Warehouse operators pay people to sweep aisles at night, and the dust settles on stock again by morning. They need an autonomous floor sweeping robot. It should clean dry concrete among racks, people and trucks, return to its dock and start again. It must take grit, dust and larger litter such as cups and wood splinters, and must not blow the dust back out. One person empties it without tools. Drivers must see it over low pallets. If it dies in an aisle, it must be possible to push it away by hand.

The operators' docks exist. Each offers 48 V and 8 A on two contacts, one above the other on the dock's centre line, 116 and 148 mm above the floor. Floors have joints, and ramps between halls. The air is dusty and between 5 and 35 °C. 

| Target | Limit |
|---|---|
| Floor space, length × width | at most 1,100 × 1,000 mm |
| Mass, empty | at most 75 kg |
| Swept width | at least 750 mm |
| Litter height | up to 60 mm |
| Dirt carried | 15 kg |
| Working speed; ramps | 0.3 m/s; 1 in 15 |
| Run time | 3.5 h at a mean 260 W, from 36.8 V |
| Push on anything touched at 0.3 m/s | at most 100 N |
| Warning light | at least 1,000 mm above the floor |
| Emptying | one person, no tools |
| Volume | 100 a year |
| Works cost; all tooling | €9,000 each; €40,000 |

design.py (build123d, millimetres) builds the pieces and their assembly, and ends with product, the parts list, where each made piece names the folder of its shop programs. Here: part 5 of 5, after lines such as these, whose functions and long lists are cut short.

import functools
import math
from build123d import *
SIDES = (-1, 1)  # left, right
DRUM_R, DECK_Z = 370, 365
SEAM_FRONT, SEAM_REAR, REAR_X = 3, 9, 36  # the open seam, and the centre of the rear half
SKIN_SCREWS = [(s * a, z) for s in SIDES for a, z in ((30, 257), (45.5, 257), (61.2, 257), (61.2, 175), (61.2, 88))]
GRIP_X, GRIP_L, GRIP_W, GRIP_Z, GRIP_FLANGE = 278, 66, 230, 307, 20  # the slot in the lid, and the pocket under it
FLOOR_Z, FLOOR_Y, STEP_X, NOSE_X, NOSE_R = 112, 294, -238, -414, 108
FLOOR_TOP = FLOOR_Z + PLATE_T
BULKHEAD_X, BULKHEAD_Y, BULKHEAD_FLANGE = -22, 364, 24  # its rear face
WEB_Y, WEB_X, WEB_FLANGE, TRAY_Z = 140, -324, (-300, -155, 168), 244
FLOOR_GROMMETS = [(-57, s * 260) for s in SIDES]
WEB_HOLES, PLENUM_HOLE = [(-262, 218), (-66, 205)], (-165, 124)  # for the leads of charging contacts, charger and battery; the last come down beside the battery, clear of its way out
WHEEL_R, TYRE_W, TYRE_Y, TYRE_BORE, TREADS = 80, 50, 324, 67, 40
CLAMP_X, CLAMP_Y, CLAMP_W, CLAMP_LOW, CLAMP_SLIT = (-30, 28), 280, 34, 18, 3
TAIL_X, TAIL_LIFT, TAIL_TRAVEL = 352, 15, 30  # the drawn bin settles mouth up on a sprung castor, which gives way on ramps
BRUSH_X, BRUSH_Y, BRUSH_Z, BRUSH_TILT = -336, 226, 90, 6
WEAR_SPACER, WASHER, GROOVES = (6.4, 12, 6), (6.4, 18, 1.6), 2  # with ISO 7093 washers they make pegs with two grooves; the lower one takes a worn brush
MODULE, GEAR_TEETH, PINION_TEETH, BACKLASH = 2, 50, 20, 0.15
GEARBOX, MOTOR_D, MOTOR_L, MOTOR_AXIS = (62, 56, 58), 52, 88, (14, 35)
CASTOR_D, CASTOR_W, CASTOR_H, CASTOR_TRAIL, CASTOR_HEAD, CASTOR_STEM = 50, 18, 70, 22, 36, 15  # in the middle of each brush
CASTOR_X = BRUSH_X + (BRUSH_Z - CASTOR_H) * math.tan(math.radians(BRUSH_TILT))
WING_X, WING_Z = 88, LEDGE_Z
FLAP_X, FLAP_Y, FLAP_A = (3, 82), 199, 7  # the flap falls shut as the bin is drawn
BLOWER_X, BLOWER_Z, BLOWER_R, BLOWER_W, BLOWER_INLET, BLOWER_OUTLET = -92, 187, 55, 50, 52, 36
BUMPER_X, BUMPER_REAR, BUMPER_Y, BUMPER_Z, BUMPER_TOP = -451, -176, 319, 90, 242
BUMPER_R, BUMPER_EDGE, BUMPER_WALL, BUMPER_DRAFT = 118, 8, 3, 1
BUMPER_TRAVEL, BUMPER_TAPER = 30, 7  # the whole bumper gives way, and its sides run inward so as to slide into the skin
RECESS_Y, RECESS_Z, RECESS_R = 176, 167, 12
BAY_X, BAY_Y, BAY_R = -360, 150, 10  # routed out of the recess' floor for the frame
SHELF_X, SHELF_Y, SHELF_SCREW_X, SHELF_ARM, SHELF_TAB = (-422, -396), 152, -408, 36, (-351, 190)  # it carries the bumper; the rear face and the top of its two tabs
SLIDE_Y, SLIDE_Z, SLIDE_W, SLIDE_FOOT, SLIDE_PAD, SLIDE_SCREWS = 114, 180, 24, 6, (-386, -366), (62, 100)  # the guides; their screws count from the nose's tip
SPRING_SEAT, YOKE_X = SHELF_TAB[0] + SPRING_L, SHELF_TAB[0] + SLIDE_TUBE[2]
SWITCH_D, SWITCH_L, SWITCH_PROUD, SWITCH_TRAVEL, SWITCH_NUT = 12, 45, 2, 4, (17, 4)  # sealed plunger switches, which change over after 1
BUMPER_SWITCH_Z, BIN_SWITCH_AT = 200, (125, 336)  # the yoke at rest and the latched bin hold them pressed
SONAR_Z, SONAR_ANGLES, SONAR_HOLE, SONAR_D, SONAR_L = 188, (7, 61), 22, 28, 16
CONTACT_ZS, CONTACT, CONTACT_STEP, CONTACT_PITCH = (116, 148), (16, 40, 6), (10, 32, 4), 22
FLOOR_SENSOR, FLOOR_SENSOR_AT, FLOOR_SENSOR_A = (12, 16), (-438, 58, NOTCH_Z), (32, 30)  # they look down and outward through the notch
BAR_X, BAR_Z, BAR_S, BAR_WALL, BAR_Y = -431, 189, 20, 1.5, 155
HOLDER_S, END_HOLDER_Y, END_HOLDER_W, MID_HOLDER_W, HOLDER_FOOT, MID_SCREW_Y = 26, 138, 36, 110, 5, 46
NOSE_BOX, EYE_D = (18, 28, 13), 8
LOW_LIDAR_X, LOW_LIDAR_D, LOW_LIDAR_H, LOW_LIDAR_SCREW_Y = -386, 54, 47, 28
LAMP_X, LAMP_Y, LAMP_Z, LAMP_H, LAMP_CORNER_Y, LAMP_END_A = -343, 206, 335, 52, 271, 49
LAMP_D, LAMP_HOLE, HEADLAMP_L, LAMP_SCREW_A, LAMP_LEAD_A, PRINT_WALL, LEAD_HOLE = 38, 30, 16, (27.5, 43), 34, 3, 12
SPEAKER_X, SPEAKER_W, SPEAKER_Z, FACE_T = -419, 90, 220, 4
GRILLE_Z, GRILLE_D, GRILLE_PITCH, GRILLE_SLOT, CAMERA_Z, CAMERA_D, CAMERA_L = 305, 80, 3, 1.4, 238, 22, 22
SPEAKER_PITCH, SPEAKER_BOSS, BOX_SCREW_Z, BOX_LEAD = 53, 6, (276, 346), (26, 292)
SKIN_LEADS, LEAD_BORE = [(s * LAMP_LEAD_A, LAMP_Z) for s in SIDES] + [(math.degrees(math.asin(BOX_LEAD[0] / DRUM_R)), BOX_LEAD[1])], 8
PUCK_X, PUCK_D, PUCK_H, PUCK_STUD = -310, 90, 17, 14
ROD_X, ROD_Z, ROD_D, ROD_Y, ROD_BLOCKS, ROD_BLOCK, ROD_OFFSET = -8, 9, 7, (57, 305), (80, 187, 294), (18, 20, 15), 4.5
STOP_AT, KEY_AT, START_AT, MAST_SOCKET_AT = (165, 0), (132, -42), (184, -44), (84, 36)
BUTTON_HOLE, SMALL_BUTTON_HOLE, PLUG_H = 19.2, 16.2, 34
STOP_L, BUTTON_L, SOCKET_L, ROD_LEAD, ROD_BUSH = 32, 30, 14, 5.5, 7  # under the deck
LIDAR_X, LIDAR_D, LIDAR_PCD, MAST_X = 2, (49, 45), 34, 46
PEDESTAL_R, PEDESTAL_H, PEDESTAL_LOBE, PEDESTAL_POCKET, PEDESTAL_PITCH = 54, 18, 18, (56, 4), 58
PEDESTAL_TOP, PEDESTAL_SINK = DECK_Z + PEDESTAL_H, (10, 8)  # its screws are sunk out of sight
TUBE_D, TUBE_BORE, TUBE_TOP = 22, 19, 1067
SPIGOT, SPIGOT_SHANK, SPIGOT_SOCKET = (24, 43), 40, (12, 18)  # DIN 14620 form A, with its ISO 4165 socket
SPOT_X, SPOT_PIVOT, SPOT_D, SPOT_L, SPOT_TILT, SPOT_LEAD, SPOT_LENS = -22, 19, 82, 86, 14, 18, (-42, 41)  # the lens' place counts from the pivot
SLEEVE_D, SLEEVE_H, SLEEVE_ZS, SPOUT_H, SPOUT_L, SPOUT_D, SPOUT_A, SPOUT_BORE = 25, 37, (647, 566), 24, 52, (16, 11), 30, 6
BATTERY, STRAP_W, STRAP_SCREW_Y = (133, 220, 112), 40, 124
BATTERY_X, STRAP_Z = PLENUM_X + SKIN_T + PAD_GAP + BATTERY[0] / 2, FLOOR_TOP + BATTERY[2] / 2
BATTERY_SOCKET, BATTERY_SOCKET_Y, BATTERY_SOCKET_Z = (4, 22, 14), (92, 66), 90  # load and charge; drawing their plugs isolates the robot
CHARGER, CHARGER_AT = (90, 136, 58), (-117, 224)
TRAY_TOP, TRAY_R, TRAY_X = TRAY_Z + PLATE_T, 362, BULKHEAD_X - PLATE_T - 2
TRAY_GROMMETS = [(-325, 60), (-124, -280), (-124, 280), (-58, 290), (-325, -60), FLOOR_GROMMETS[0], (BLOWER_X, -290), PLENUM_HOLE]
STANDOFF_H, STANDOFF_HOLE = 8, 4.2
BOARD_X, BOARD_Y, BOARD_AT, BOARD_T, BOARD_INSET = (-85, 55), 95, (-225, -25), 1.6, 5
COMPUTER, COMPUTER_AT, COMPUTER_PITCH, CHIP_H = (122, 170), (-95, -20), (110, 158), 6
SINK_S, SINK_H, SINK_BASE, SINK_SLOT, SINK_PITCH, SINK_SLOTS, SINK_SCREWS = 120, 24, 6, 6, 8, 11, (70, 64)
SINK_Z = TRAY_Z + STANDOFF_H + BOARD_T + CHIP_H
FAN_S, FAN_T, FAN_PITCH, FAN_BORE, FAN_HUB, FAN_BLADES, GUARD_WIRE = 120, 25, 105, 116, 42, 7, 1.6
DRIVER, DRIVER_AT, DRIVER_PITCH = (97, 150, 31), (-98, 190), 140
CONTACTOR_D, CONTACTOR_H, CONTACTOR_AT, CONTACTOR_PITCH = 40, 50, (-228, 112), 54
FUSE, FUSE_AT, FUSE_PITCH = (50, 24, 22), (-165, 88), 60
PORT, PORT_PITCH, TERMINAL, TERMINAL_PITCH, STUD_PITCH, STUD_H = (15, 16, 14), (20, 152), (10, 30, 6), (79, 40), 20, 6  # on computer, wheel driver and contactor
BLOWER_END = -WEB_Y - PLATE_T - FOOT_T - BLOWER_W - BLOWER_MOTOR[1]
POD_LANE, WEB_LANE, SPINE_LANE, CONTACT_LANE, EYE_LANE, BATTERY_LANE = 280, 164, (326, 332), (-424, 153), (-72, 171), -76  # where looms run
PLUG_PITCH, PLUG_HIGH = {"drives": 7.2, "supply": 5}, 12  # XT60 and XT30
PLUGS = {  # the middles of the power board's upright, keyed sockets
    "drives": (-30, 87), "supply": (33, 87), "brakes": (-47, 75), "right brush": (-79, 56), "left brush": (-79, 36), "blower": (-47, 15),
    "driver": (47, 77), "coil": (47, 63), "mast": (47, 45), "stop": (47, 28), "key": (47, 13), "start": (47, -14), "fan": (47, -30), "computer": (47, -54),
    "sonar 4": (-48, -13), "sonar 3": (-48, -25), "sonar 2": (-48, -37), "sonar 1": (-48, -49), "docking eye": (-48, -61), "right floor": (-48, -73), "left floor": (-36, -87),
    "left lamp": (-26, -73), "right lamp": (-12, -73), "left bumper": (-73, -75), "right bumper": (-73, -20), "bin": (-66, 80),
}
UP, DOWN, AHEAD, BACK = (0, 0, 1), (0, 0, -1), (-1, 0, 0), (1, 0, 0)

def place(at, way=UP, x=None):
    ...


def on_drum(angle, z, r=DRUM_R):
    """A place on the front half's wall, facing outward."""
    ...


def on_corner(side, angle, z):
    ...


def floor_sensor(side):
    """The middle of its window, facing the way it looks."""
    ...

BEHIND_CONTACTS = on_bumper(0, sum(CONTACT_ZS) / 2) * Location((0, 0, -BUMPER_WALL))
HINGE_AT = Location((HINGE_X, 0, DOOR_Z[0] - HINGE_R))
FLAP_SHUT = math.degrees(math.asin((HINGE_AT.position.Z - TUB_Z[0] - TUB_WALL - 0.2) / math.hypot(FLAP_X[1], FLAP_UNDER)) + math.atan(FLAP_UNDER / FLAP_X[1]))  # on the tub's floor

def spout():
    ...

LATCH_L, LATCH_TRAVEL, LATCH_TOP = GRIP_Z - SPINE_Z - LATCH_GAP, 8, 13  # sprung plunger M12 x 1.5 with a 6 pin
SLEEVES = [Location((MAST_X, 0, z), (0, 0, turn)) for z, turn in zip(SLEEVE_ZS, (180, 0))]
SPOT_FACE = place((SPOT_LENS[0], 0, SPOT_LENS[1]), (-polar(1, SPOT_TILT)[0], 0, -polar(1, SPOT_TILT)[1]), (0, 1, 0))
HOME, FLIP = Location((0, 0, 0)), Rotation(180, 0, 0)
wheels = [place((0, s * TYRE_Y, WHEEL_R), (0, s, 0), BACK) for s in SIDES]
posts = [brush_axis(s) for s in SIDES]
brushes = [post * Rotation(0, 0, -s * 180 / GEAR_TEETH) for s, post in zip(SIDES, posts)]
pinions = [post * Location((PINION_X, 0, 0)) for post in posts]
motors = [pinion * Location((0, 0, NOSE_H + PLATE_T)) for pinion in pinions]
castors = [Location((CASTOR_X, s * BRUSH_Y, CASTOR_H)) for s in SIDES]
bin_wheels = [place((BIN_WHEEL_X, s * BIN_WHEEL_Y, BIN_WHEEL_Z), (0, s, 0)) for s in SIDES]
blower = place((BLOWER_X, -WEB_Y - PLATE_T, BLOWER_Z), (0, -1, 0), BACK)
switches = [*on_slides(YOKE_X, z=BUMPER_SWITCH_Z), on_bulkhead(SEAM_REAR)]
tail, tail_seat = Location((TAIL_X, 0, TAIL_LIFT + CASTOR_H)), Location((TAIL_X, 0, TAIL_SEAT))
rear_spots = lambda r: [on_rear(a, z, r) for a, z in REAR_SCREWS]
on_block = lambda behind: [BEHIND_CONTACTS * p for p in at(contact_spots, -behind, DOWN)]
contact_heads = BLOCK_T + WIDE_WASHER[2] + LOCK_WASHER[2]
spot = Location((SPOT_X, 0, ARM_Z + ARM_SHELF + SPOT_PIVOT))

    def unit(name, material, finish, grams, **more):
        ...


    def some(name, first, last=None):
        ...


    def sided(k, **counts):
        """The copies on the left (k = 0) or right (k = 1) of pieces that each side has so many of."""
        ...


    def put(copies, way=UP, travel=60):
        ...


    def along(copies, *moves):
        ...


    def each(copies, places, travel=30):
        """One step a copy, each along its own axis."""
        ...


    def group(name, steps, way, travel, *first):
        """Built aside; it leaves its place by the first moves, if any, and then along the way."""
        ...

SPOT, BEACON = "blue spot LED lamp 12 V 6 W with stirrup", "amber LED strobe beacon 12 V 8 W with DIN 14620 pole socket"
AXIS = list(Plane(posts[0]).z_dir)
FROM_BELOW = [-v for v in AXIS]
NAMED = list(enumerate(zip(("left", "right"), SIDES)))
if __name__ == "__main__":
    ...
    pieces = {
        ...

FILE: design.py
        "Beacon base": unit(BEACON, "PA6", "#33291f plastic", 210),
        "Beacon lens": unit(BEACON, "PC", "#ffa81e plastic", 110),
    }

    bodies = {
        "frame": ["Chassis-1"],
        "impeller": ["Impeller-1"],
        "cooling fan": ["Cooling fan rotor-1"],
        "bin": ["Bin tub-1", "Rear skin-1", "Rear rim-1", "Rear panel-1", "Rating plate-1", "Lid-1", "Grip pocket-1", "Latch keeper-1", "Latch sleeve-1", *some("Latch nut", 2), *some("Tub rivet nut", 16), *some("Rear skin screw", 6),
                "Bin door-1", "Door leaf-1", *some("Door screw", 2), *some("Rim nut", 6),
                *some("Lid screw", 6), *some("Grip stud", 4), *some("Grip nut", 4), *some("Wheel leg", 2), *some("Leg screw", 8), *some("Bin wheel stud", 2), *some("Bin wheel nut", 2),
                "Latch plate-1", *some("Latch screw", 2), *some("Pocket nut", 2), *some("Tub shim", 6), *some("Hand trim", 2), "Tail bracket-1", *some("Tail nut", 2), *some("Tail screw", 2), "Tail castor housing-1"],
        "flap": ["Bin flap-1", "Flap leaf-1"],
        "bumper": ["Bumper shelf-1", "Bumper-1", "Bumper yoke-1", "Contact block-1", "Sensor bar-1", "Middle holder-1", "Docking eye-1", "Obstacle scanner-1",
                   *sided(0, Bumper_tube=2, Yoke_nut=2, Yoke_screw=2, Bumper_rib=6, Ultrasonic_sensor=4, Floor_sensor=2, End_holder=2, Holder_screw=6),
                   *sided(0, Charging_contact=2, Contact_sleeve=4, Contact_washer=4, Contact_lock_washer=4, Contact_screw=4)],
        "tail stem": ["Tail castor stem-1"],
        "tail fork": ["Tail castor fork-1"],
        "tail wheel": ["Tail castor wheel-1"],
        "latch": ["Latch pin-1"],
    }
    joints = [
        {"name": "suction fan", "type": "hinge", "on": "frame", "moves": "impeller", "at": list(blower.position), "axis": [0, 1, 0]},
        {"name": "cooling fan", "type": "hinge", "on": "frame", "moves": "cooling fan", "at": [*COMPUTER_AT, SINK_Z + SINK_H], "axis": UP},
        {"name": "bin", "type": "slide", "on": "frame", "moves": "bin", "at": [WING_X, 0, WING_Z], "axis": BACK, "range": [0, 340], "comes_out": True, "after": {"latch": LATCH_TRAVEL}, "holds_by": ["Latch pin-1", "Spine-1"]},
        {"name": "latch", "type": "slide", "on": "bin", "moves": "latch", "at": [GRIP_X, 0, GRIP_Z], "axis": UP, "range": [0, LATCH_TRAVEL], "holds_by": ["Latch pin-1", "Latch sleeve-1"]},
        {"name": "flap", "type": "hinge", "on": "bin", "moves": "flap", "at": list(HINGE_AT.position), "axis": [0, 1, 0], "range": [0, FLAP_SHUT - FLAP_A], "after": {"latch": LATCH_TRAVEL, "bin": 100}},
        {"name": "bumper", "type": "slide", "on": "frame", "moves": "bumper", "at": [SPRING_SEAT, 0, SLIDE_Z], "axis": BACK, "range": [0, BUMPER_TRAVEL]},
        {"name": "tail spring", "type": "slide", "on": "bin", "moves": "tail stem", "at": list(tail.position), "axis": UP, "range": [0, TAIL_TRAVEL], "holds_by": ["Tail castor stem-1", "Tail castor housing-1"]},
        {"name": "tail fork", "type": "hinge", "on": "tail stem", "moves": "tail fork", "at": list(tail.position), "axis": UP},
        {"name": "tail wheel", "type": "hinge", "on": "tail fork", "moves": "tail wheel", "at": [TAIL_X + CASTOR_TRAIL, 0, TAIL_LIFT + CASTOR_D / 2], "axis": [0, -1, 0]},
    ]
    drives = [
        {"joint": "suction fan", "by": ["Blower housing-1", "Impeller-1"], "rated": 0.11, "peak": 0.25, "speed": 48000},
        {"joint": "cooling fan", "by": ["Cooling fan frame-1", "Cooling fan rotor-1"], "rated": 0.008, "peak": 0.015, "speed": 12000},
    ]
    stops = [{"joint": "bumper", "at": 0, "between": ["Bumper yoke-1", "Bumper guide-1"]}, {"joint": "bumper", "at": BUMPER_TRAVEL, "between": ["Contact block-1", "Chassis-1"]}]
    springs = [{"copy": f"Bumper spring-{k + 1}", "from": ["bumper", [SHELF_TAB[0], s * SLIDE_Y, SLIDE_Z]], "to": ["frame", [SPRING_SEAT, s * SLIDE_Y, SLIDE_Z]]} for k, s in enumerate(SIDES)]
    followers = [{"joint": "flap", "between": ["Bin flap-1", "Flap finger-1"], "toward": 1}]
    for k, (name, presser) in enumerate((("left bumper switch", "Bumper yoke-1"), ("right bumper switch", "Bumper yoke-1"), ("bin switch", "Rear panel-1"))):
        bodies[name] = sided(k, Switch_plunger=1)
        joints.append({"name": name, "type": "slide", "on": "frame", "moves": name, "at": list(switches[k].position), "axis": BACK, "range": [-SWITCH_PROUD, SWITCH_TRAVEL]})
        followers.append({"joint": name, "between": [*bodies[name], presser], "toward": 1})
    couples = []
    for k, (side, s) in NAMED:
        bodies[f"{side} wheel"] = sided(k, Hub_motor_rotor=1, Hub_motor_bearing=2, Brake_disc=1, Tyre=1)
        bodies[f"{side} brush"] = sided(k, Gear_hub=1, Bearing_outer_ring=2, Brush_flange=1, Flange_screw=4, Flange_nut=4, Wear_spacer=8, Brush_washer=8, Brush_screw=4,
                                        Brush_hub=1, Bristles=1, Front_brush_hub=1, Front_bristles=1, Brush_clamp_screw=2)
        bodies[f"{side} brake release"] = sided(k, Brake_release=1)
        bodies[f"{side} pinion"] = sided(k, Pinion=1, Pinion_set_screw=1, Brush_motor_shaft=1)
        bodies[f"{side} castor fork"] = sided(k, Castor_fork=1)
        bodies[f"{side} castor wheel"] = sided(k, Castor_wheel=1)
        bodies[f"{side} bin wheel"] = sided(k, Bin_wheel_centre=1, Bin_wheel_tyre=1)
        for name, on, where, axis in (("wheel", "frame", wheels[k].position, [0, -1, 0]), ("brush", "frame", posts[k].position, AXIS), ("pinion", "frame", pinions[k].position, AXIS),
                                      ("castor fork", "frame", castors[k].position, UP), ("castor wheel", f"{side} castor fork", (CASTOR_X + CASTOR_TRAIL, s * BRUSH_Y, CASTOR_D / 2), [0, -1, 0]),
                                      ("bin wheel", "bin", bin_wheels[k].position, [0, -1, 0])):
            joints.append({"name": f"{side} {name}", "type": "hinge", "on": on, "moves": f"{side} {name}", "at": list(where), "axis": axis})
        joints.append({"name": f"{side} brake release", "type": "hinge", "on": f"{side} wheel", "moves": f"{side} brake release", "at": list(wheels[k].position), "axis": [0, s, 0], "range": [0, 90],
                       "holds_by": sided(k, Brake_release=1, Hub_motor_rotor=1)})
        couples.append({"follows": f"{side} pinion", "drive": f"{side} brush", "ratio": -GEAR_TEETH / PINION_TEETH, "between": sided(k, Pinion=1, Gear_hub=1)})
        drives.append({"joint": f"{side} wheel", "by": sided(k, Hub_motor_stator=1, Hub_motor_rotor=1), "rated": 5.5, "peak": 16, "speed": 1200, "brake": True})
        drives.append({"joint": f"{side} brush", "by": sided(k, Brush_motor=1, Brush_motor_shaft=1), "rated": 4, "peak": 10, "speed": 600, "brake": False})

    joins = [
        # MIG fillet welds: tight all round the plenum, stitched elsewhere; the bin's aluminium is TIG welded
        *[["Chassis-1", copy, "weld"] for copy in ("Bulkhead-1", "Left web-1", "Right web-1", "Plenum-1", "Wheel guard-1", "Wheel guard-2", "Gusset-1", "Gusset-2", "Mouth frame-1", "Left rail-1", "Right rail-1", "Hoop-1")],
        *[["Bulkhead-1", copy, "weld"] for copy in ("Left web-1", "Right web-1", "Plenum-1", "Wheel guard-1", "Wheel guard-2", "Gusset-1", "Gusset-2", "Spine-1", "Mast seat-1")],
        *[["Chassis-1", copy, "weld"] for copy in some("Nose rib", 4) + some("Flap finger", 2) + ["Air guide-1"]],
        *[["Mouth frame-1", copy, "weld"] for copy in ("Left rail-1", "Right rail-1")],
        ["Spine-1", "Mast seat-1", "weld"], ["Bin door-1", "Door leaf-1", "weld"], ["Bin flap-1", "Flap leaf-1", "weld"],
        ["Left rail-1", "Left ledge-1", "weld"], ["Right rail-1", "Right ledge-1", "weld"], ["Rear skin-1", "Tail bracket-1", "weld"],
        *[["Plenum-1", copy, "weld"] for copy in ("Left web-1", "Right web-1")],
        ["Front skin-1", "Front rim-1", "weld"], ["Rear skin-1", "Rear rim-1", "weld"], ["Rear skin-1", "Rear panel-1", "weld"], ["Rear rim-1", "Rear panel-1", "weld"], ["Grip pocket-1", "Latch keeper-1", "weld"],
        *[["Sweeping plate-1", copy, "weld"] for copy in some("Plate rib", 4)],
        *[["Sweeping plate-1", copy, "press"] for copy in some("Plate nut", 4) + some("Lip nut", 2)],
        *[["Tail bracket-1", copy, "press"] for copy in some("Tail nut", 2)],
        *[["Grip pocket-1", copy, "press"] for copy in some("Pocket nut", 2)],
        *[[f"Wheel clamp-{k // 2 + 1}", f"Clamp dowel-{k + 1}", "press"] for k in range(4)],
        *[["Chassis-1", copy, "press"] for copy in some("Case nut", 8) + some("Floor nut", 6) + some("Guide nut", 4)],
        *[["Plenum-1", copy, "press"] for copy in some("Strap nut", 2)],
        *[["Mast seat-1", copy, "press"] for copy in some("Seat nut", 4)],
        *[["Bumper yoke-1", copy, "press"] for copy in some("Yoke nut", 2)],
        *[["Rear rim-1", copy, "press"] for copy in some("Rim nut", 6)],
        *[["Left web-1", copy, "press"] for copy in some("Web nut", 2) + some("Blower nut", 2)],
        *[["Right web-1", copy, "press"] for copy in some("Web nut", 3, 4)],
        *[["Bulkhead-1", copy, "press"] for copy in some("Filter nut", 2)],
        *[["Spine-1", copy, "press"] for copy in some("Spine nut", 6)],
        *[["Hoop-1", copy, "press"] for copy in some("Hoop nut", 10)],
        *[[f"Brush flange-{k // 4 + 1}", f"Flange nut-{k + 1}", "press"] for k in range(8)],
        *[["Tray-1", copy, "press"] for copy in some("Standoff", 10) + some("Tray nut", 6)],
        *[["Lid-1", copy, "press"] for copy in some("Grip stud", 4)],
        *[["Bin tub-1", copy, "crimp"] for copy in some("Tub rivet nut", 16)],
        *[["Bumper-1", copy, "glue"] for copy in some("Bumper rib", 6)],
        *[["Contact block-1", copy, "glue"] for copy in some("Floor sensor", 2)],
        *[["Bumper-1", copy, "glue"] for copy in some("Ultrasonic sensor", 4)],
        *[[f"Gear hub-{k // 2 + 1}", f"Bearing outer ring-{k + 1}", "press"] for k in range(4)],
        *[[f"Gear case-{k}", f"Shaft seal-{k}", "press"] for k in (1, 2)],
        *[[f"Lamp housing-{k}", f"Headlamp-{k}", "glue"] for k in (1, 2)],
        *[[f"Wheel clamp-{k}", f"Hub motor stator-{k}", "clamp"] for k in (1, 2)],
        *[["Sensor bar-1", copy, "glue"] for copy in ("End holder-1", "End holder-2", "Middle holder-1")],
        *[["Mast tube-1", copy, "glue"] for copy in some("Lead sleeve", 2) + ["Mast insert-1", "Beacon spigot-1"]],
        *[["Battery-1", copy, "glue"] for copy in some("Battery pad", 3)],
        *[["Rod antenna-1", copy, "glue"] for copy in some("Rod block", 3)],
        ["Lock pin-1", "Lock pin bail-1", "press"],  # the bail is hooked in the pin's head, and its eye is sprung over the tip by hand
        ["Mast tube-1", "Spot bracket-1", "clamp"], ["Beacon spigot-1", "Beacon base-1", "clamp"], ["Tray-1", "Tray seal-1", "glue"],
        ["Middle holder-1", "Docking eye-1", "glue"], ["Speaker face-1", "Camera-1", "glue"],
        ["Mouth frame-1", "Mouth gasket-1", "glue"], ["Filter-1", "Filter gasket-1", "glue"], ["Rear skin-1", "Rating plate-1", "glue"],
    ]

    order = [
        {"put": ["Chassis-1"]}, put(some("Case nut", 8), AXIS, 20), put(some("Floor nut", 6), DOWN, 20), put(some("Guide nut", 4), FROM_BELOW, 20), put(some("Nose rib", 4)),
        *group("left web", [{"put": ["Left web-1"]}, put(some("Web nut", 2), DOWN, 140), put(some("Blower nut", 2), (0, 1, 0), 20)], UP, 60),
        *group("right web", [{"put": ["Right web-1"]}, put(some("Web nut", 3, 4), DOWN, 140)], UP, 60),
        *group("plenum", [{"put": ["Plenum-1"]}, put(some("Strap nut", 2), AHEAD, 20)], UP, 150),
        *group("bulkhead", [{"put": ["Bulkhead-1"]}, put(some("Filter nut", 2), AHEAD, 30)], BACK, 80),
        put("Wheel guard-1", (0, -1, 0), 80), put("Wheel guard-2", (0, 1, 0), 80), put(some("Gusset", 2), BACK), put("Mouth frame-1", DOWN), put(["Air guide-1", *some("Flap finger", 2)], DOWN, 110),
        *[step for side, s in zip(("Left", "Right"), SIDES) for step in group(f"{side.lower()} rail", [{"put": [f"{side} rail-1"]}, put(f"{side} ledge-1", (0, -s, 0))], DOWN, 60)],
        *group("spine", [{"put": ["Spine-1"]}, put(some("Spine nut", 6), DOWN, 90)], BACK, 60), *group("mast seat", [{"put": ["Mast seat-1"]}, put(some("Seat nut", 4), DOWN, 40)], UP, 60),
        *group("hoop", [{"put": ["Hoop-1"]}, *each(some("Hoop nut", 10), [on_drum(a, z) * FLIP for a, z in SKIN_SCREWS])], UP, 300, (-10, 0, 0)),
        put(some("Grommet", 2), DOWN, 120), put(some("Grommet", 3, 4), (0, 1, 0), 240), put("Plenum grommet-1", UP, 140),
        *[step for k, (side, s) in NAMED for step in group(f"{side} clamp", [{"put": sided(k, Wheel_clamp=1)}, put(sided(k, Clamp_dowel=2), UP, 20)], DOWN, 60)], put(some("Clamp bolt", 8)),
        *[put(sided(k, Hub_motor_stator=1, Hub_motor_rotor=1, Hub_motor_bearing=2, Wheel_brake=1, Brake_disc=1, Brake_release=1, Tyre=1), (0, s, 0), 120) for k, (side, s) in NAMED],
        put(some("Shaft set screw", 2), BACK, 30), put(some("Pinch screw", 2), DOWN),
        put(some("Brush post", 2), FROM_BELOW), put(some("Post screw", 6), AXIS, 20),
    ]
    for k, (side, s) in NAMED:
        order += [
            along(sided(k, Brush_motor=1, Brush_motor_shaft=1), [33 * v for v in AXIS], (-260, 0, 0)), put(sided(k, Motor_screw=4), FROM_BELOW),
            put(sided(k, Pinion=1), FROM_BELOW), put(sided(k, Pinion_set_screw=1), (0, 1, 0), 15),
            *group(f"{side} hub", [{"put": sided(k, Gear_hub=1)}, *[put([f"Bearing inner ring-{n}", f"Bearing outer ring-{n}"], FROM_BELOW, 40) for n in (2 * k + 2, 2 * k + 1)]], FROM_BELOW, 80),
            put(sided(k, Circlip=1), FROM_BELOW, 40),
            *group(f"{side} case", [{"put": sided(k, Gear_case=1)}, put(sided(k, Shaft_seal=1), FROM_BELOW, 20)], FROM_BELOW, 90),
            put(sided(k, Case_screw=4), FROM_BELOW, 20), *group(f"{side} flange", [{"put": sided(k, Brush_flange=1)}, put(sided(k, Flange_nut=4), AXIS, 20)], FROM_BELOW, 40), put(sided(k, Flange_screw=4), FROM_BELOW, 20),
            put(sided(k, Castor_head=1, Castor_fork=1, Castor_wheel=1), DOWN, 30),
        ]
    order += [
        along("Return duct-1", (0, -26, 0), (0, 0, 260)), put(some("Floor screw", 2), UP, 260),
        along(["Blower housing-1", "Impeller-1"], (0, -28, 0), (-12, 0, 0), (0, 0, 260)), put(some("Blower screw", 2), (0, -1, 0), 240),
        put("Mouth gasket-1", BACK, 20),
        along("Charger-1", (0, 0, 4), (0, 8, 0), (0, 0, 16), (10, 0, 0), (0, 0, 240)), put(some("Floor screw", 3, 6), UP, 260),
        along(some("Bumper guide", 2), (0, 0, 10), (-160, 0, 0)), put(some("Guide screw", 4), AXIS, 60), put(some("Switch nut", 4, 6), BACK, 12),
        *[put(sided(k, Switch_body=1, Switch_plunger=1), AHEAD, 60) for k in range(3)], put(some("Switch nut", 3), AHEAD, 50),
        put(some("Bumper tube", 2), AHEAD, 120), put(some("Bumper spring", 2), AHEAD, 120), put("Bumper shelf-1", AHEAD, 120),
        *group("yoke", [{"put": ["Bumper yoke-1"]}, put(some("Yoke nut", 2), BACK, 20)], UP, 120, (8, 0, 0)), put(some("Yoke screw", 2), AHEAD, 90),
        *group("bumper", [{"put": ["Bumper-1"]}, *[put(sided(k, Bumper_rib=3), (-1, s, 0), 30) for k, (side, s) in NAMED],
                          *each(some("Ultrasonic sensor", 4), [on_corner(s, a, SONAR_Z) for s in SIDES for a in SONAR_ANGLES]),
                          put(some("Charging contact", 2), AHEAD, 20),
                          *group("block", [{"put": ["Contact block-1"]}, *each(some("Floor sensor", 2), [floor_sensor(s) for s in SIDES])], BACK, 260),
                          *[put(some(name, 4), -Plane(BEHIND_CONTACTS).z_dir, 30) for name in ("Contact sleeve", "Contact washer", "Contact lock washer", "Contact screw")]], AHEAD, 270),
        put("Obstacle scanner-1", UP, 20),
        *group("sensor bar", [{"put": ["Sensor bar-1"]}, put("Middle holder-1", (0, 1, 0), 220), put("End holder-1", (0, -1, 0)), put("End holder-2", (0, 1, 0)), put("Docking eye-1", AHEAD, 20)], UP, 90),
        put(some("Holder screw", 6), UP, 20),
        *group("tray", [{"put": ["Tray-1"]}, put(some("Standoff", 10), DOWN, 20), put(some("Tray nut", 6), DOWN, 20), put(some("Grommet", 5, 12)), put("Tray seal-1"),
                        put(["Power board-1", "Computer-1", "Wheel driver-1", "Contactor-1", "Main fuse-1"]), put(some("Board screw", 10) + some("Unit screw", 6), UP, 20),
                        put("Heat sink-1"), put(some("Sink screw", 4), UP, 40), put(["Cooling fan frame-1", "Cooling fan rotor-1"]), put("Fan guard-1"), put(some("Fan screw", 4), UP, 40)], UP, 120, (0, 0, 30), (-24, 0, 0)),
        put(some("Tray screw", 4), UP, 30),
        *group("hood", [{"put": ["Front skin-1"]}, put("Front rim-1"), *each(some("Skin grommet", 3), [on_drum(a, z) for a, z in SKIN_LEADS], 60),
                        *[step for k, (side, s) in NAMED for step in (put(sided(k, Lamp_housing=1), (-1, s, 0), 30), put(sided(k, Headlamp=1), AHEAD, 30))],
                        *each(some("Lamp screw", 4), [on_drum(s * a, LAMP_Z) * FLIP for s in SIDES for a in LAMP_SCREW_A]),
                        put("Speaker box-1", AHEAD), put(some("Box screw", 2), BACK, 20),
                        *group("speaker", [{"put": ["Speaker face-1"]}, put(["Loudspeaker-1", "Camera-1"], BACK, 30), put(some("Loudspeaker screw", 4), BACK, 20)], AHEAD, 60),
                        put(some("Face screw", 4), AHEAD, 20)], UP, 320),
        *each(some("Skin screw", 10), [on_drum(a, z) for a, z in SKIN_SCREWS], 15),
        *group("deck", [{"put": ["Deck-1"]}, put("Grommet-13"), put("Pedestal-1"), put(["Lidar-1", "Mast column-1"]), put(some("Lidar screw", 3) + some("Column screw", 2), DOWN, 40),
                        put("Lidar guard-1"), put("Mast cup-1"), put(some("Cup screw", 3)), put(["Puck antenna-1", "Key switch-1", "Mast socket-1"]),
                        put(["Stop button body-1", "Stop button head-1"]), put(["Start button body-1", "Start button lens-1"]), put(["Antenna nut-1", *some("Small panel nut", 2), *some("Panel nut", 2)], DOWN, 40),
                        *group("rod", [{"put": ["Rod antenna-1"]}, put("Rod block-1", (0, -1, 0)), put("Rod block-2", (0, 1, 0), 140), put("Rod block-3", (0, 1, 0))], UP, 60),
                        put(some("Rod block screw", 3), DOWN, 20)], UP, 60),
        put(some("Deck screw", 12) + some("Pedestal screw", 4), UP, 30),
        # The battery is changed from behind, with the bin drawn and the filter off
        *group("battery", [{"put": ["Battery-1"]}, put("Battery pad-1", AHEAD, 20), put("Battery pad-2", BACK, 40), put("Battery pad-3", UP, 20)], BACK, 260),
        put("Battery strap-1", BACK, 260), put(some("Strap screw", 2), BACK, 260), put("Filter-1", BACK), put(some("Filter screw", 2), BACK, 20), put("Filter gasket-1", BACK, 20),
        *[step for k, (side, s) in NAMED for step in (put(sided(k, Brush_hub=1, Bristles=1), FROM_BELOW, 110),
                                                      *[put(sided(GROOVES * k + n, **ring), FROM_BELOW, 30) for n in range(GROOVES) for ring in ({"Wear_spacer": 4}, {"Brush_washer": 4})],
                                                      put(sided(k, Brush_screw=4), FROM_BELOW, 30))],
        *group("pick-up", [{"put": ["Sweeping plate-1"]}, put(some("Plate rib", 4), AXIS, 20), put(some("Plate nut", 4), AHEAD, 10), put(some("Lip nut", 2), AXIS, 20), put("Lip-1", DOWN, 30),
                           put(some("Lip spacer", 2), FROM_BELOW, 30), put("Lip strip-1", FROM_BELOW, 30), put(some("Lip screw", 2), FROM_BELOW, 20),
                           put("Skirt-1", BACK, 20), put(some("Skirt spacer", 4), BACK, 20)], DOWN, 80),
        put(some("Plate screw", 4), BACK, 20),
        # A brush is changed from the front with the robot on its wheels: one half is drawn off, and after half a turn the other
        *[step for k, p in enumerate(brushes) for step in (put(sided(k, Front_brush_hub=1, Front_bristles=1), -Plane(p).x_dir, 200), put(sided(k, Brush_clamp_screw=2), -Plane(p).x_dir, 40))],
        *group("bin", [{"put": ["Rear skin-1"]}, *group("rear rim", [{"put": ["Rear rim-1"]}, put(some("Rim nut", 6), DOWN, 20)], UP, 60), put("Rear panel-1", AHEAD),
                       *group("tail bracket", [{"put": ["Tail bracket-1"]}, put(some("Tail nut", 2), UP, 20)], AHEAD, 60),
                       put(some("Hand trim", 2), AHEAD, 20), put([f"Tail castor {part}-1" for part in ("housing", "stem", "fork", "wheel")], DOWN, 100), put(some("Tail screw", 2), DOWN, 20),
                       *group("tub", [{"put": ["Bin tub-1"]}, *each(some("Tub rivet nut", 6), rear_spots(DRUM_R)), put(some("Tub rivet nut", 7, 14), DOWN, 20), put(some("Tub rivet nut", 15, 16), AHEAD, 20),
                                      put(some("Wheel leg", 2), DOWN), put(some("Leg screw", 8), DOWN, 30)], DOWN, 200),
                       put(some("Tub shim", 6), DOWN, 130), *each(some("Rear skin screw", 6), rear_spots(DRUM_R)), put("Rating plate-1", (0, -1, 0), 20),
                       *group("door", [{"put": ["Bin door-1"]}, put(["Door leaf-1", "Flap leaf-1"], DOWN, 20), put("Bin flap-1", DOWN, 20)], UP, 140, (-FLAP_X[1], 0, 0)), put(some("Door screw", 2), AHEAD, 20),
                       *[step for k, (side, s) in NAMED for step in (put(sided(k, Bin_wheel_stud=1, Bin_wheel_centre=1, Bin_wheel_tyre=1), (0, s, 0), 30), put(sided(k, Bin_wheel_nut=1), (0, -s, 0), 15))],
                       *group("lid", [{"put": ["Lid-1"]}, put(some("Grip stud", 4), UP, 20), *group("grip", [{"put": ["Grip pocket-1"]}, put(some("Pocket nut", 2), DOWN, 20), put("Latch keeper-1", DOWN, 20)], DOWN, 20),
                                      put(some("Grip nut", 4), DOWN, 20)], UP, 100),
                       put(some("Lid screw", 6), UP, 20)], BACK, 420),
        *group("latch", [{"put": ["Latch sleeve-1", "Latch pin-1"]}, *[put(copy, DOWN, 40) for copy in ("Latch nut-2", "Latch plate-1", "Latch nut-1")]], UP, 100), put(some("Latch screw", 2), UP, 70),
        *group("mast", [{"put": ["Mast tube-1"]}, put("Mast insert-1", DOWN, 90), put("Lead sleeve-1", DOWN, 260), put("Lead sleeve-2", DOWN, 180), put("Spot bracket-1", DOWN, 100),
                        put(some("Bracket screw", 2), (0, -1, 0), 30), put(some("Bracket nut", 2), (0, 1, 0), 20),
                        put(["Spot stirrup-1", "Spot body-1", "Spot lens-1"], UP, 26), put("Spot nut-1", DOWN, 30),
                        put("Beacon spigot-1"), put(["Beacon base-1", "Beacon lens-1"]), put("Beacon bolt-1", (0, 1, 0), 30), put("Wing nut-1", (0, -1, 0), 20)], UP, 40),
        put("Lock pin-1", (0, -1, 0)), {"put": ["Lock pin bail-1"], "in_place": "opened"}, put("Mast plug-1", UP, 20),
    ]

    def lead(d, colour, *way, bend=3.2, riding=0):
        """A cable along a way whose corners are rounded to so many diameters; so many of its first points ride on the bumper."""
        points = [Vector(p) for p in way]
        ways = [(b - a).normalized() for a, b in zip(points, points[1:])]
        through = [(points[0], ways[0])]
        for p, a, b in zip(points[1:], ways, ways[1:]):
            reach = bend * d * math.tan(math.radians(a.get_angle(b)) / 2)
            through += [(p - a * reach, a), (p + b * reach, b)]
        through.append((points[-1], ways[-1]))
        return {"d": d, "finish": f"{colour} rubber", "through": [["bumper" if k < 2 * riding - 1 else "frame", list(p), list(way)] for k, (p, way) in enumerate(through)]}

    def over(start, z, *rest):
        """Up from a point to the height z, along it past any further (x, y), and down onto the last point."""
        return [start, *[(p[0], p[1], z) for p in (start, *rest)], rest[-1]]

    def plug(name):
        return BOARD_AT[0] + PLUGS[name][0], BOARD_AT[1] + PLUGS[name][1], TRAY_Z + STANDOFF_H + BOARD_T

    def port(column, row):
        return COMPUTER_AT[0] + column * PORT_PITCH[0], COMPUTER_AT[1] + row * PORT_PITCH[1] / 2, TRAY_Z + STANDOFF_H + BOARD_T + PORT[2]

    def terminal(column, row):
        return DRIVER_AT[0] + column * TERMINAL_PITCH[0] / 2, DRIVER_AT[1] + row * TERMINAL_PITCH[1], TRAY_TOP + DRIVER[2] + TERMINAL[2]

    def beside(point, dx=0, dy=0, dz=0):
        return point[0] + dx, point[1] + dy, point[2] + dz

    def riser(k, dx, dy, z):
        return TRAY_GROMMETS[k][0] + dx, TRAY_GROMMETS[k][1] + dy, z

    def sonar_lead(side, angle, z, dy, high, name):
        """From the top of the sensor, which leaves the room behind it for the bumper's travel."""
        x, y, low = (on_corner(side, angle, SONAR_Z) * Location((0, 0, -SONAR_L / 2 - 1))).position
        lane = side * (POD_LANE + dy)
        return lead(3, "grey", (x, y, low + SONAR_HOLE / 2), (x, y, z), (BUMPER_X + BUMPER_R, lane - side * 12, z), (STEP_X - 26, lane - side * 12, z),
                    *over(riser(1 + (side > 0), -3, side * dy, z), high, plug(name)), riding=4)

    def switch_lead(k, grommet, high, name):
        back = (switches[k] * Location((0, 0, -SWITCH_PROUD - SWITCH_L))).position
        return lead(3, "yellow", back, beside(tuple(back), -10), (back.X - 10, back.Y * 0.7, 214), *over(riser(grommet, 0, math.copysign(4.5, back.Y), 222), high, plug(name)))

    def floor_cable(side, high, name):
        """Up through the nose's notch, and back under the shelf."""
        back, bend = [(floor_sensor(side) * Location((0, 0, -FLOOR_SENSOR[1] - more))).position for more in (0, 6)]
        x, lane = CONTACT_LANE
        return lead(2.5, "grey", back, bend, (x, side * 45, lane), (BAY_X + 8, side * 40, lane + 2), (BAY_X + 14 + 6 * side, side * 34, 174),
                    *over(riser(4, side * 4.5, 0, 212 + 3 * side), high, plug(name)), riding=5)

    def battery_lead(colour, off, high, end):
        """Round the battery's corner and up beside it; unplugged, it lies along the right web while the battery slides past."""
        x, y, z = beside(sockets[0], dz=off)
        return lead(5, colour, (x, y, z), (BATTERY_LANE, y, z), (BATTERY_LANE, PLENUM_HOLE[1], z), *over(riser(7, off, 0, z), high, end), bend=3.1)

    def pole(name, sign):
        return beside(plug(name), -sign * PLUG_PITCH[name] / 2, 0, PLUG_HIGH)

    def from_spine(d, start, y, end):
        low, high = SPINE_LANE[0] - start[0] / 10, SPINE_LANE[1]
        return lead(d, "black", start, (*start[:2], low), (MAST_X, y, low), (BULKHEAD_X + 10, y, high), (COMPUTER_AT[0] - FAN_S / 2, y, high), (*end[:2], high), end)

    def into_mast(d, start, *bows, sleeve):
        """A free loop from a place, through the bows, into a sleeve's mouth, and up the tube to the spigot's terminals."""
        mouth, inside = [(sleeve * spout() * Location((0, 0, z))).position for z in (SPOUT_L, 4)]
        loop = Spline(start.position, *bows, mouth, tangents=(Plane(start).z_dir, (inside - mouth).normalized()), tangent_scalars=(1, 1))
        cable = lead(d, "black", mouth, inside, (inside.X, inside.Y, TUBE_TOP - SPIGOT_SHANK))
        cable["through"][:0] = [["frame", list(loop @ (k / 10)), list(loop % (k / 10))] for k in range(10)]
        return cable

    sockets = [(BATTERY_X + BATTERY[0] / 2 + BATTERY_SOCKET[0], y, FLOOR_TOP + BATTERY_SOCKET_Z) for y in BATTERY_SOCKET_Y]
    studs = [(CONTACTOR_AT[0] + s * STUD_PITCH / 2, CONTACTOR_AT[1], TRAY_TOP + CONTACTOR_H + STUD_H) for s in SIDES]
    fuse_ends = [(FUSE_AT[0] - s * (FUSE[0] / 2 - 8), FUSE_AT[1], TRAY_TOP + FUSE[2]) for s in SIDES]
    (dock_x, dock_z), (charge_x, charge_z) = WEB_HOLES
    charger_top = (CHARGER_AT[0], CHARGER_AT[1] - CHARGER[1] / 2 + 8, FLOOR_TOP + CHARGER[2])
    contact_ends = [on_block(contact_heads + 3)[k].position for k in (1, 2)]
    gearboxes = [(p * Location((GEARBOX[0] / 2, 0, MOTOR_AXIS[1]))).position for p in motors]
    face_back = SPEAKER_X + FACE_T + SPEAKER_BOSS
    eye_x = BAR_X - HOLDER_S / 2 - 3
    spot_back = spot * SPOT_FACE * Location((SPOT_LEAD, 0, -SPOT_L)) * FLIP

    # Rails
    #   battery   36.8 V (42 V full), its own protection board; its two plugs, behind the filter, isolate the robot. 40 A main fuse beside its grommet, 6 mm2: the contactor, and the board's
    #             XT30 (2.5 mm2), from which a 5 A fuse and the key switch feed the converters
    #   drives    36.8 V behind the contactor, 44 A at the peak, precharged through 22 ohm, with a diode and its own 7.5 A fuse back to the battery: wheel driver (2 x 15 A, 6 mm2), and the
    #             board's XT60 (30 A, 4 mm2), which feeds both brushes (5 A peak, 7.5 A fuses, 1 mm2), the blower (3 A, 5 A fuse, 1 mm2) and both brake coils (0.6 A, 2 A fuse)
    #   12 V A    5 A converter on the board, loaded with 3.2 A: computer (25 W, and 9.5 W more for lidar, scanner, camera and loudspeaker), cooling fan (3 W) and the 5 V converter
    #   12 V B    5 A converter on the board: headlamps (2 x 3 W), beacon and spot (14 W), coils of contactor (4 W) and relays, start button's light
    #   5 V       0.5 A converter on the board: controller, gates, ultrasonic sensors, floor sensors, docking eye, enable loop, bumper loop
    #   charging  48 V 8 A from the dock's contacts to the charger, whose diode keeps the contacts dead; 42 V 8 A on to the battery's charge socket
    # Drivers and inputs
    #   hub motors with Hall sensors, encoders and brakes: the wheel driver's two channels, one hybrid cable each through the hollow shaft, whose brake pair runs on to the board
    #   brakes: two MOSFETs in series lift both, and the controller reads them back. Without current their springs give 2 x 8 N m, or 200 N: the full robot stops in 19 mm from 0.3 m/s
    #     and in 0.6 m from the motors' top speed of 1.7 m/s, and stands on 1 in 5. A quarter turn of each hub cap's middle frees the wheels of a dead robot
    #   brush motors: a MOSFET with a current shunt and a reversing relay each; blower: speed signal to its own controller; lamps, mast and coils: a MOSFET each
    #   stop button: one contact feeds the coils of contactor and precharge relay; the other lies in the enable loop with the bin's switch, and gates brakes, brushes, blower and
    #     wheel driver in hardware. Either stops the robot while the computer stays up; the start button resets, unless the drives' rail shows a welded contact
    #   bumper: both switches gate the brushes and the wheel driver's forward limit in hardware, and leave it free to back off. Near obstacles the robot runs at 0.3 m/s,
    #     from which the driver has to stop it in the last 24 mm of the bumper's 30
    #   floor sensors: an input each; a drop or a low obstacle ahead of the brushes stops the robot
    # Each loom is tied to the tray beside its grommet and sealed in it with putty, the leads of deck and skin have a service loop of 300, and the mast's leads are potted in their sleeves;
    # ties, putty, loops and potting are left out
    cables = [
        battery_lead("red", 3.5, 287, fuse_ends[0]),  # battery plus to the main fuse
        lead(5, "red", *over(fuse_ends[1], 326, studs[1])),  # main fuse to the contactor
        lead(5, "red", *over(studs[0], 336, terminal(-1, -1))),  # contactor to the wheel driver
        battery_lead("black", -3.5, 314, terminal(-1, 0)),  # battery minus to the wheel driver
        lead(4.5, "red", *over(beside(studs[0], 0, -4), 322, pole("drives", 1))),  # the drives' rail to the board
        lead(4.5, "black", *over(beside(terminal(-1, 0), 0, -8), 306, (-200, 90), pole("drives", -1))),  # its return
        lead(3.5, "red", *over(beside(studs[1], 0, -4), 318, pole("supply", 1))),  # battery rail to the board
        lead(3.5, "black", *over(beside(terminal(-1, 0), 0, 8), 298, (-196, 160), pole("supply", -1))),  # its return
        lead(3, "black", *over(beside(terminal(1, 0), 0, 8), 330, (-130, 110), plug("driver"))),  # the wheel driver's enable and forward limit
        *[lead(2.5, "black", *over(beside(terminal(1, s), 0, 8), 344 + 2 * s, (-200, 150), beside(plug("brakes"), 0, 1.5 * s))) for s in SIDES],  # brakes
        lead(3, "black", (CONTACTOR_AT[0], CONTACTOR_AT[1] - CONTACTOR_D / 2, 280), (CONTACTOR_AT[0], 78, 280), (*plug("coil")[:2], 280), plug("coil")),  # contactor coil
        *[lead(3.5, colour, screw, *rise, (SHELF_X[0] + 20, screw.Y, CONTACT_LANE[1]), (BAY_X + 10, screw.Y, CONTACT_LANE[1] + 2), (BAY_X + 33, screw.Y, 186), (dock_x - 20, 60 + screw.Y, dock_z + dz), (dock_x, 110, dock_z + dz),
               (dock_x, WEB_LANE, dock_z + dz), (charger_top[0] + dz * 3, WEB_LANE, dock_z + dz), beside(charger_top, dz * 3, WEB_LANE - charger_top[1]), riding=4 + len(rise))  # charging contacts to the charger
          for colour, screw, rise, dz in (("black", contact_ends[0], [(CONTACT_LANE[0], contact_ends[0].Y, z) for z in (CONTACT_ZS[0], CONTACT_LANE[1])], -2.5), ("red", contact_ends[1], [], 2.5))],
        lead(5, "black", *[(charge_x - 10, WEB_LANE, charger_top[2] + up) for up in (0, 5)], (charge_x, WEB_LANE, charge_z), (charge_x, sockets[1][1], charge_z), sockets[1]),  # charger to the battery
        lead(7, "black", (0, -CLAMP_Y - 6, WHEEL_R), (0, FLOOR_GROMMETS[0][1], WHEEL_R), *over((*FLOOR_GROMMETS[0], WHEEL_R), 350, terminal(1, -1))),  # left hub motor
        lead(7, "black", (0, CLAMP_Y + 6, WHEEL_R), (0, FLOOR_GROMMETS[1][1], WHEEL_R), (*FLOOR_GROMMETS[1], WHEEL_R), (*FLOOR_GROMMETS[1], 160), *over(riser(3, 0, 0, 215), 315, terminal(1, 1))),  # right hub motor
        *[lead(5, "black", box, (STEP_X + 24, box.Y, box.Z), *over(riser(1 + k, 3, 0, box.Z), 296 + 46 * k, *lane, plug(f"{side} brush")))  # brush motors
          for (k, (side, s)), box, lane in zip(NAMED, gearboxes, ([(-292, -60)], []))],
        lead(5, "black", (BLOWER_X, BLOWER_END, BLOWER_Z), *over(riser(6, 0, 0, BLOWER_Z), 304, plug("blower"))),  # blower
        switch_lead(0, 4, 289, "left bumper"), switch_lead(1, 0, 280, "right bumper"), floor_cable(-1, 274, "left floor"), floor_cable(1, 279, "right floor"),
        lead(3, "yellow", (SEAM_REAR - SWITCH_PROUD - SWITCH_L, *BIN_SWITCH_AT), *over((-62, *BIN_SWITCH_AT), 357, plug("bin"))),  # bin switch
        sonar_lead(-1, SONAR_ANGLES[0], 222, -3, 318, "sonar 2"), sonar_lead(-1, SONAR_ANGLES[1], 216, 3, 312, "sonar 1"),
        sonar_lead(1, SONAR_ANGLES[0], 222, -3, 348, "sonar 3"), sonar_lead(1, SONAR_ANGLES[1], 216, 3, 353, "sonar 4"),
        lead(2.5, "grey", (eye_x, 0, BAR_Z - EYE_D / 2), (eye_x, 0, EYE_LANE[1]), (eye_x + 4, EYE_LANE[0], EYE_LANE[1]), (BAY_X + 10, EYE_LANE[0], EYE_LANE[1]), *over(riser(4, 0, 0, 205), 284, plug("docking eye")), riding=4),
        lead(4, "black", (LOW_LIDAR_X + LOW_LIDAR_D / 2, 0, RECESS_Z + 11), (BAY_X + 16, 0, RECESS_Z + 11), *over(riser(4, 0, 4.5, 220), 294, port(-2, -1)), riding=2),  # obstacle scanner
        *[lead(3, "black", (LAMP_X + 1 + HEADLAMP_L, s * LAMP_Y, LAMP_Z), (-270, s * LAMP_Y, LAMP_Z), (*plug(f"{side} lamp")[:2], LAMP_Z - 6), plug(f"{side} lamp")) for k, (side, s) in NAMED],
        lead(3, "black", (face_back + 3, BOX_LEAD[0], BOX_LEAD[1] + 1.8), (-330, BOX_LEAD[0], BOX_LEAD[1] + 1.8), (-290, 50, 308), (*port(-2, 1)[:2], 308), port(-2, 1)),  # loudspeaker
        lead(3, "black", (SPEAKER_X + CAMERA_L, 0, CAMERA_Z), (-386, 0, CAMERA_Z), (-386, BOX_LEAD[0], BOX_LEAD[1] - 1.8), (-330, BOX_LEAD[0], BOX_LEAD[1] - 1.8), (-290, 40, 292), (-200, 40, 292), (-160, 66, 292), (*port(-1, 1)[:2], 292), port(-1, 1)),  # camera
        lead(3, "black", (PUCK_X, 0, DECK_Z - PUCK_STUD), (PUCK_X, 0, 338), (-170, -110, 338), (*port(-1, -1)[:2], 338), port(-1, -1)),  # puck antenna
        lead(2.5, "black", (ROD_X + ROD_OFFSET / 2, ROD_BLOCKS[0] + ROD_LEAD, DECK_Z + ROD_Z - ROD_D / 2), (ROD_X + ROD_OFFSET / 2, ROD_BLOCKS[0] + ROD_LEAD, 355.5), (ROD_X, 50, 355.5), (-40, 50, 340), (*port(1, 1)[:2], 340), port(1, 1)),  # rod antenna
        lead(4, "black", (LIDAR_X, 0, PEDESTAL_TOP - PEDESTAL_POCKET[1]), (LIDAR_X, 0, 322), (-34, -50, 322), (*port(1, -1)[:2], 322), port(1, -1)),  # lidar
        lead(5, "black", *over(plug("computer"), 286, (-160, -112), port(0, -1))),  # computer's supply and serial line
        lead(3, "blue", *over(port(2, 1), 300, (-80, 160), terminal(1, 0))),  # CAN to the wheel driver
        lead(3, "black", (COMPUTER_AT[0] - FAN_S / 2, plug("fan")[1], SINK_Z + SINK_H + 8), (*plug("fan")[:2], SINK_Z + SINK_H + 8), plug("fan")),  # cooling fan
        from_spine(4, (*STOP_AT, DECK_Z - STOP_L), 14, plug("stop")),
        from_spine(4, (*KEY_AT, DECK_Z - BUTTON_L), -14, plug("key")),
        from_spine(4, (*START_AT, DECK_Z - BUTTON_L), -30, plug("start")),
        from_spine(5, (*MAST_SOCKET_AT, DECK_Z - SOCKET_L), 30, plug("mast")),
        into_mast(5, place((*MAST_SOCKET_AT, DECK_Z + PLUG_H)), (96, 35, 436), (123, 28, 470), (137, 12, 516), (122, 2, 549), sleeve=SLEEVES[1]),  # mast plug to the beacon
        into_mast(4, spot_back, (35, 23, 597), (30, 29, 614), (8, 19, 621), (-7, 5, 636), sleeve=SLEEVES[0]),  # blue spot, looped through the spigot's terminals
    ]

    product = {
        "name": "SW90 autonomous sweeping robot",
        "yearly": 100,
        "pieces": pieces,
        "bodies": bodies,
        "joins": joins,
        "joints": joints,
        "stops": stops,
        "springs": springs,
        "followers": followers,
        "couples": couples,
        "drives": drives,
        "rolls": {"along": list(AHEAD), "wheels": [[f"{side} {joint}", f"{tyre}-{k + 1}"] for joint, tyre in (("wheel", "Tyre"), ("castor wheel", "Castor wheel")) for k, (side, s) in NAMED]},
        "cables": cables,
        "order": order,
        "tools": [{"on": "Bin tub-1", "at": [150, 0, 80], "payload_kg": 15}],
        "carries": [{"on": ["Bin tub-1"], "newtons": 150}],
        "show": [
            {"light": True, "seconds": 0.3},
            {"move": {"roll": 720, "left brush": -1440, "right brush": 1440, "suction fan": 7200, "cooling fan": 3600}, "seconds": 2.4, "steady": True},
            {"move": {"roll": 735, "bumper": 15}, "seconds": 0.2},
            {"move": {"roll": 720, "bumper": 0}, "seconds": 0.2},
            {"move": {"roll": 660}, "seconds": 0.5},
            {"move": {"latch": LATCH_TRAVEL}, "seconds": 0.3},
            {"move": {"bin": 300}, "seconds": 1.1},
            {"move": {"latch": 0}, "seconds": 0.2},
            {"move": {"bin": 17.7}, "seconds": 0.9},
            {"move": {"bin": 13.6, "latch": 4.2}, "seconds": 0.1},
            {"move": {"bin": 10.8, "latch": 5.2}, "seconds": 0.1},
            {"move": {"bin": 0}, "seconds": 0.1},
            {"move": {"latch": 0}, "seconds": 0.1},
        ],
        "spec": {"size": [1000, 900, None], "grams": 65400, "volts": 36.8, "watts": 260, "run_hours": 3.5},  # the width is that over the brushes
    }
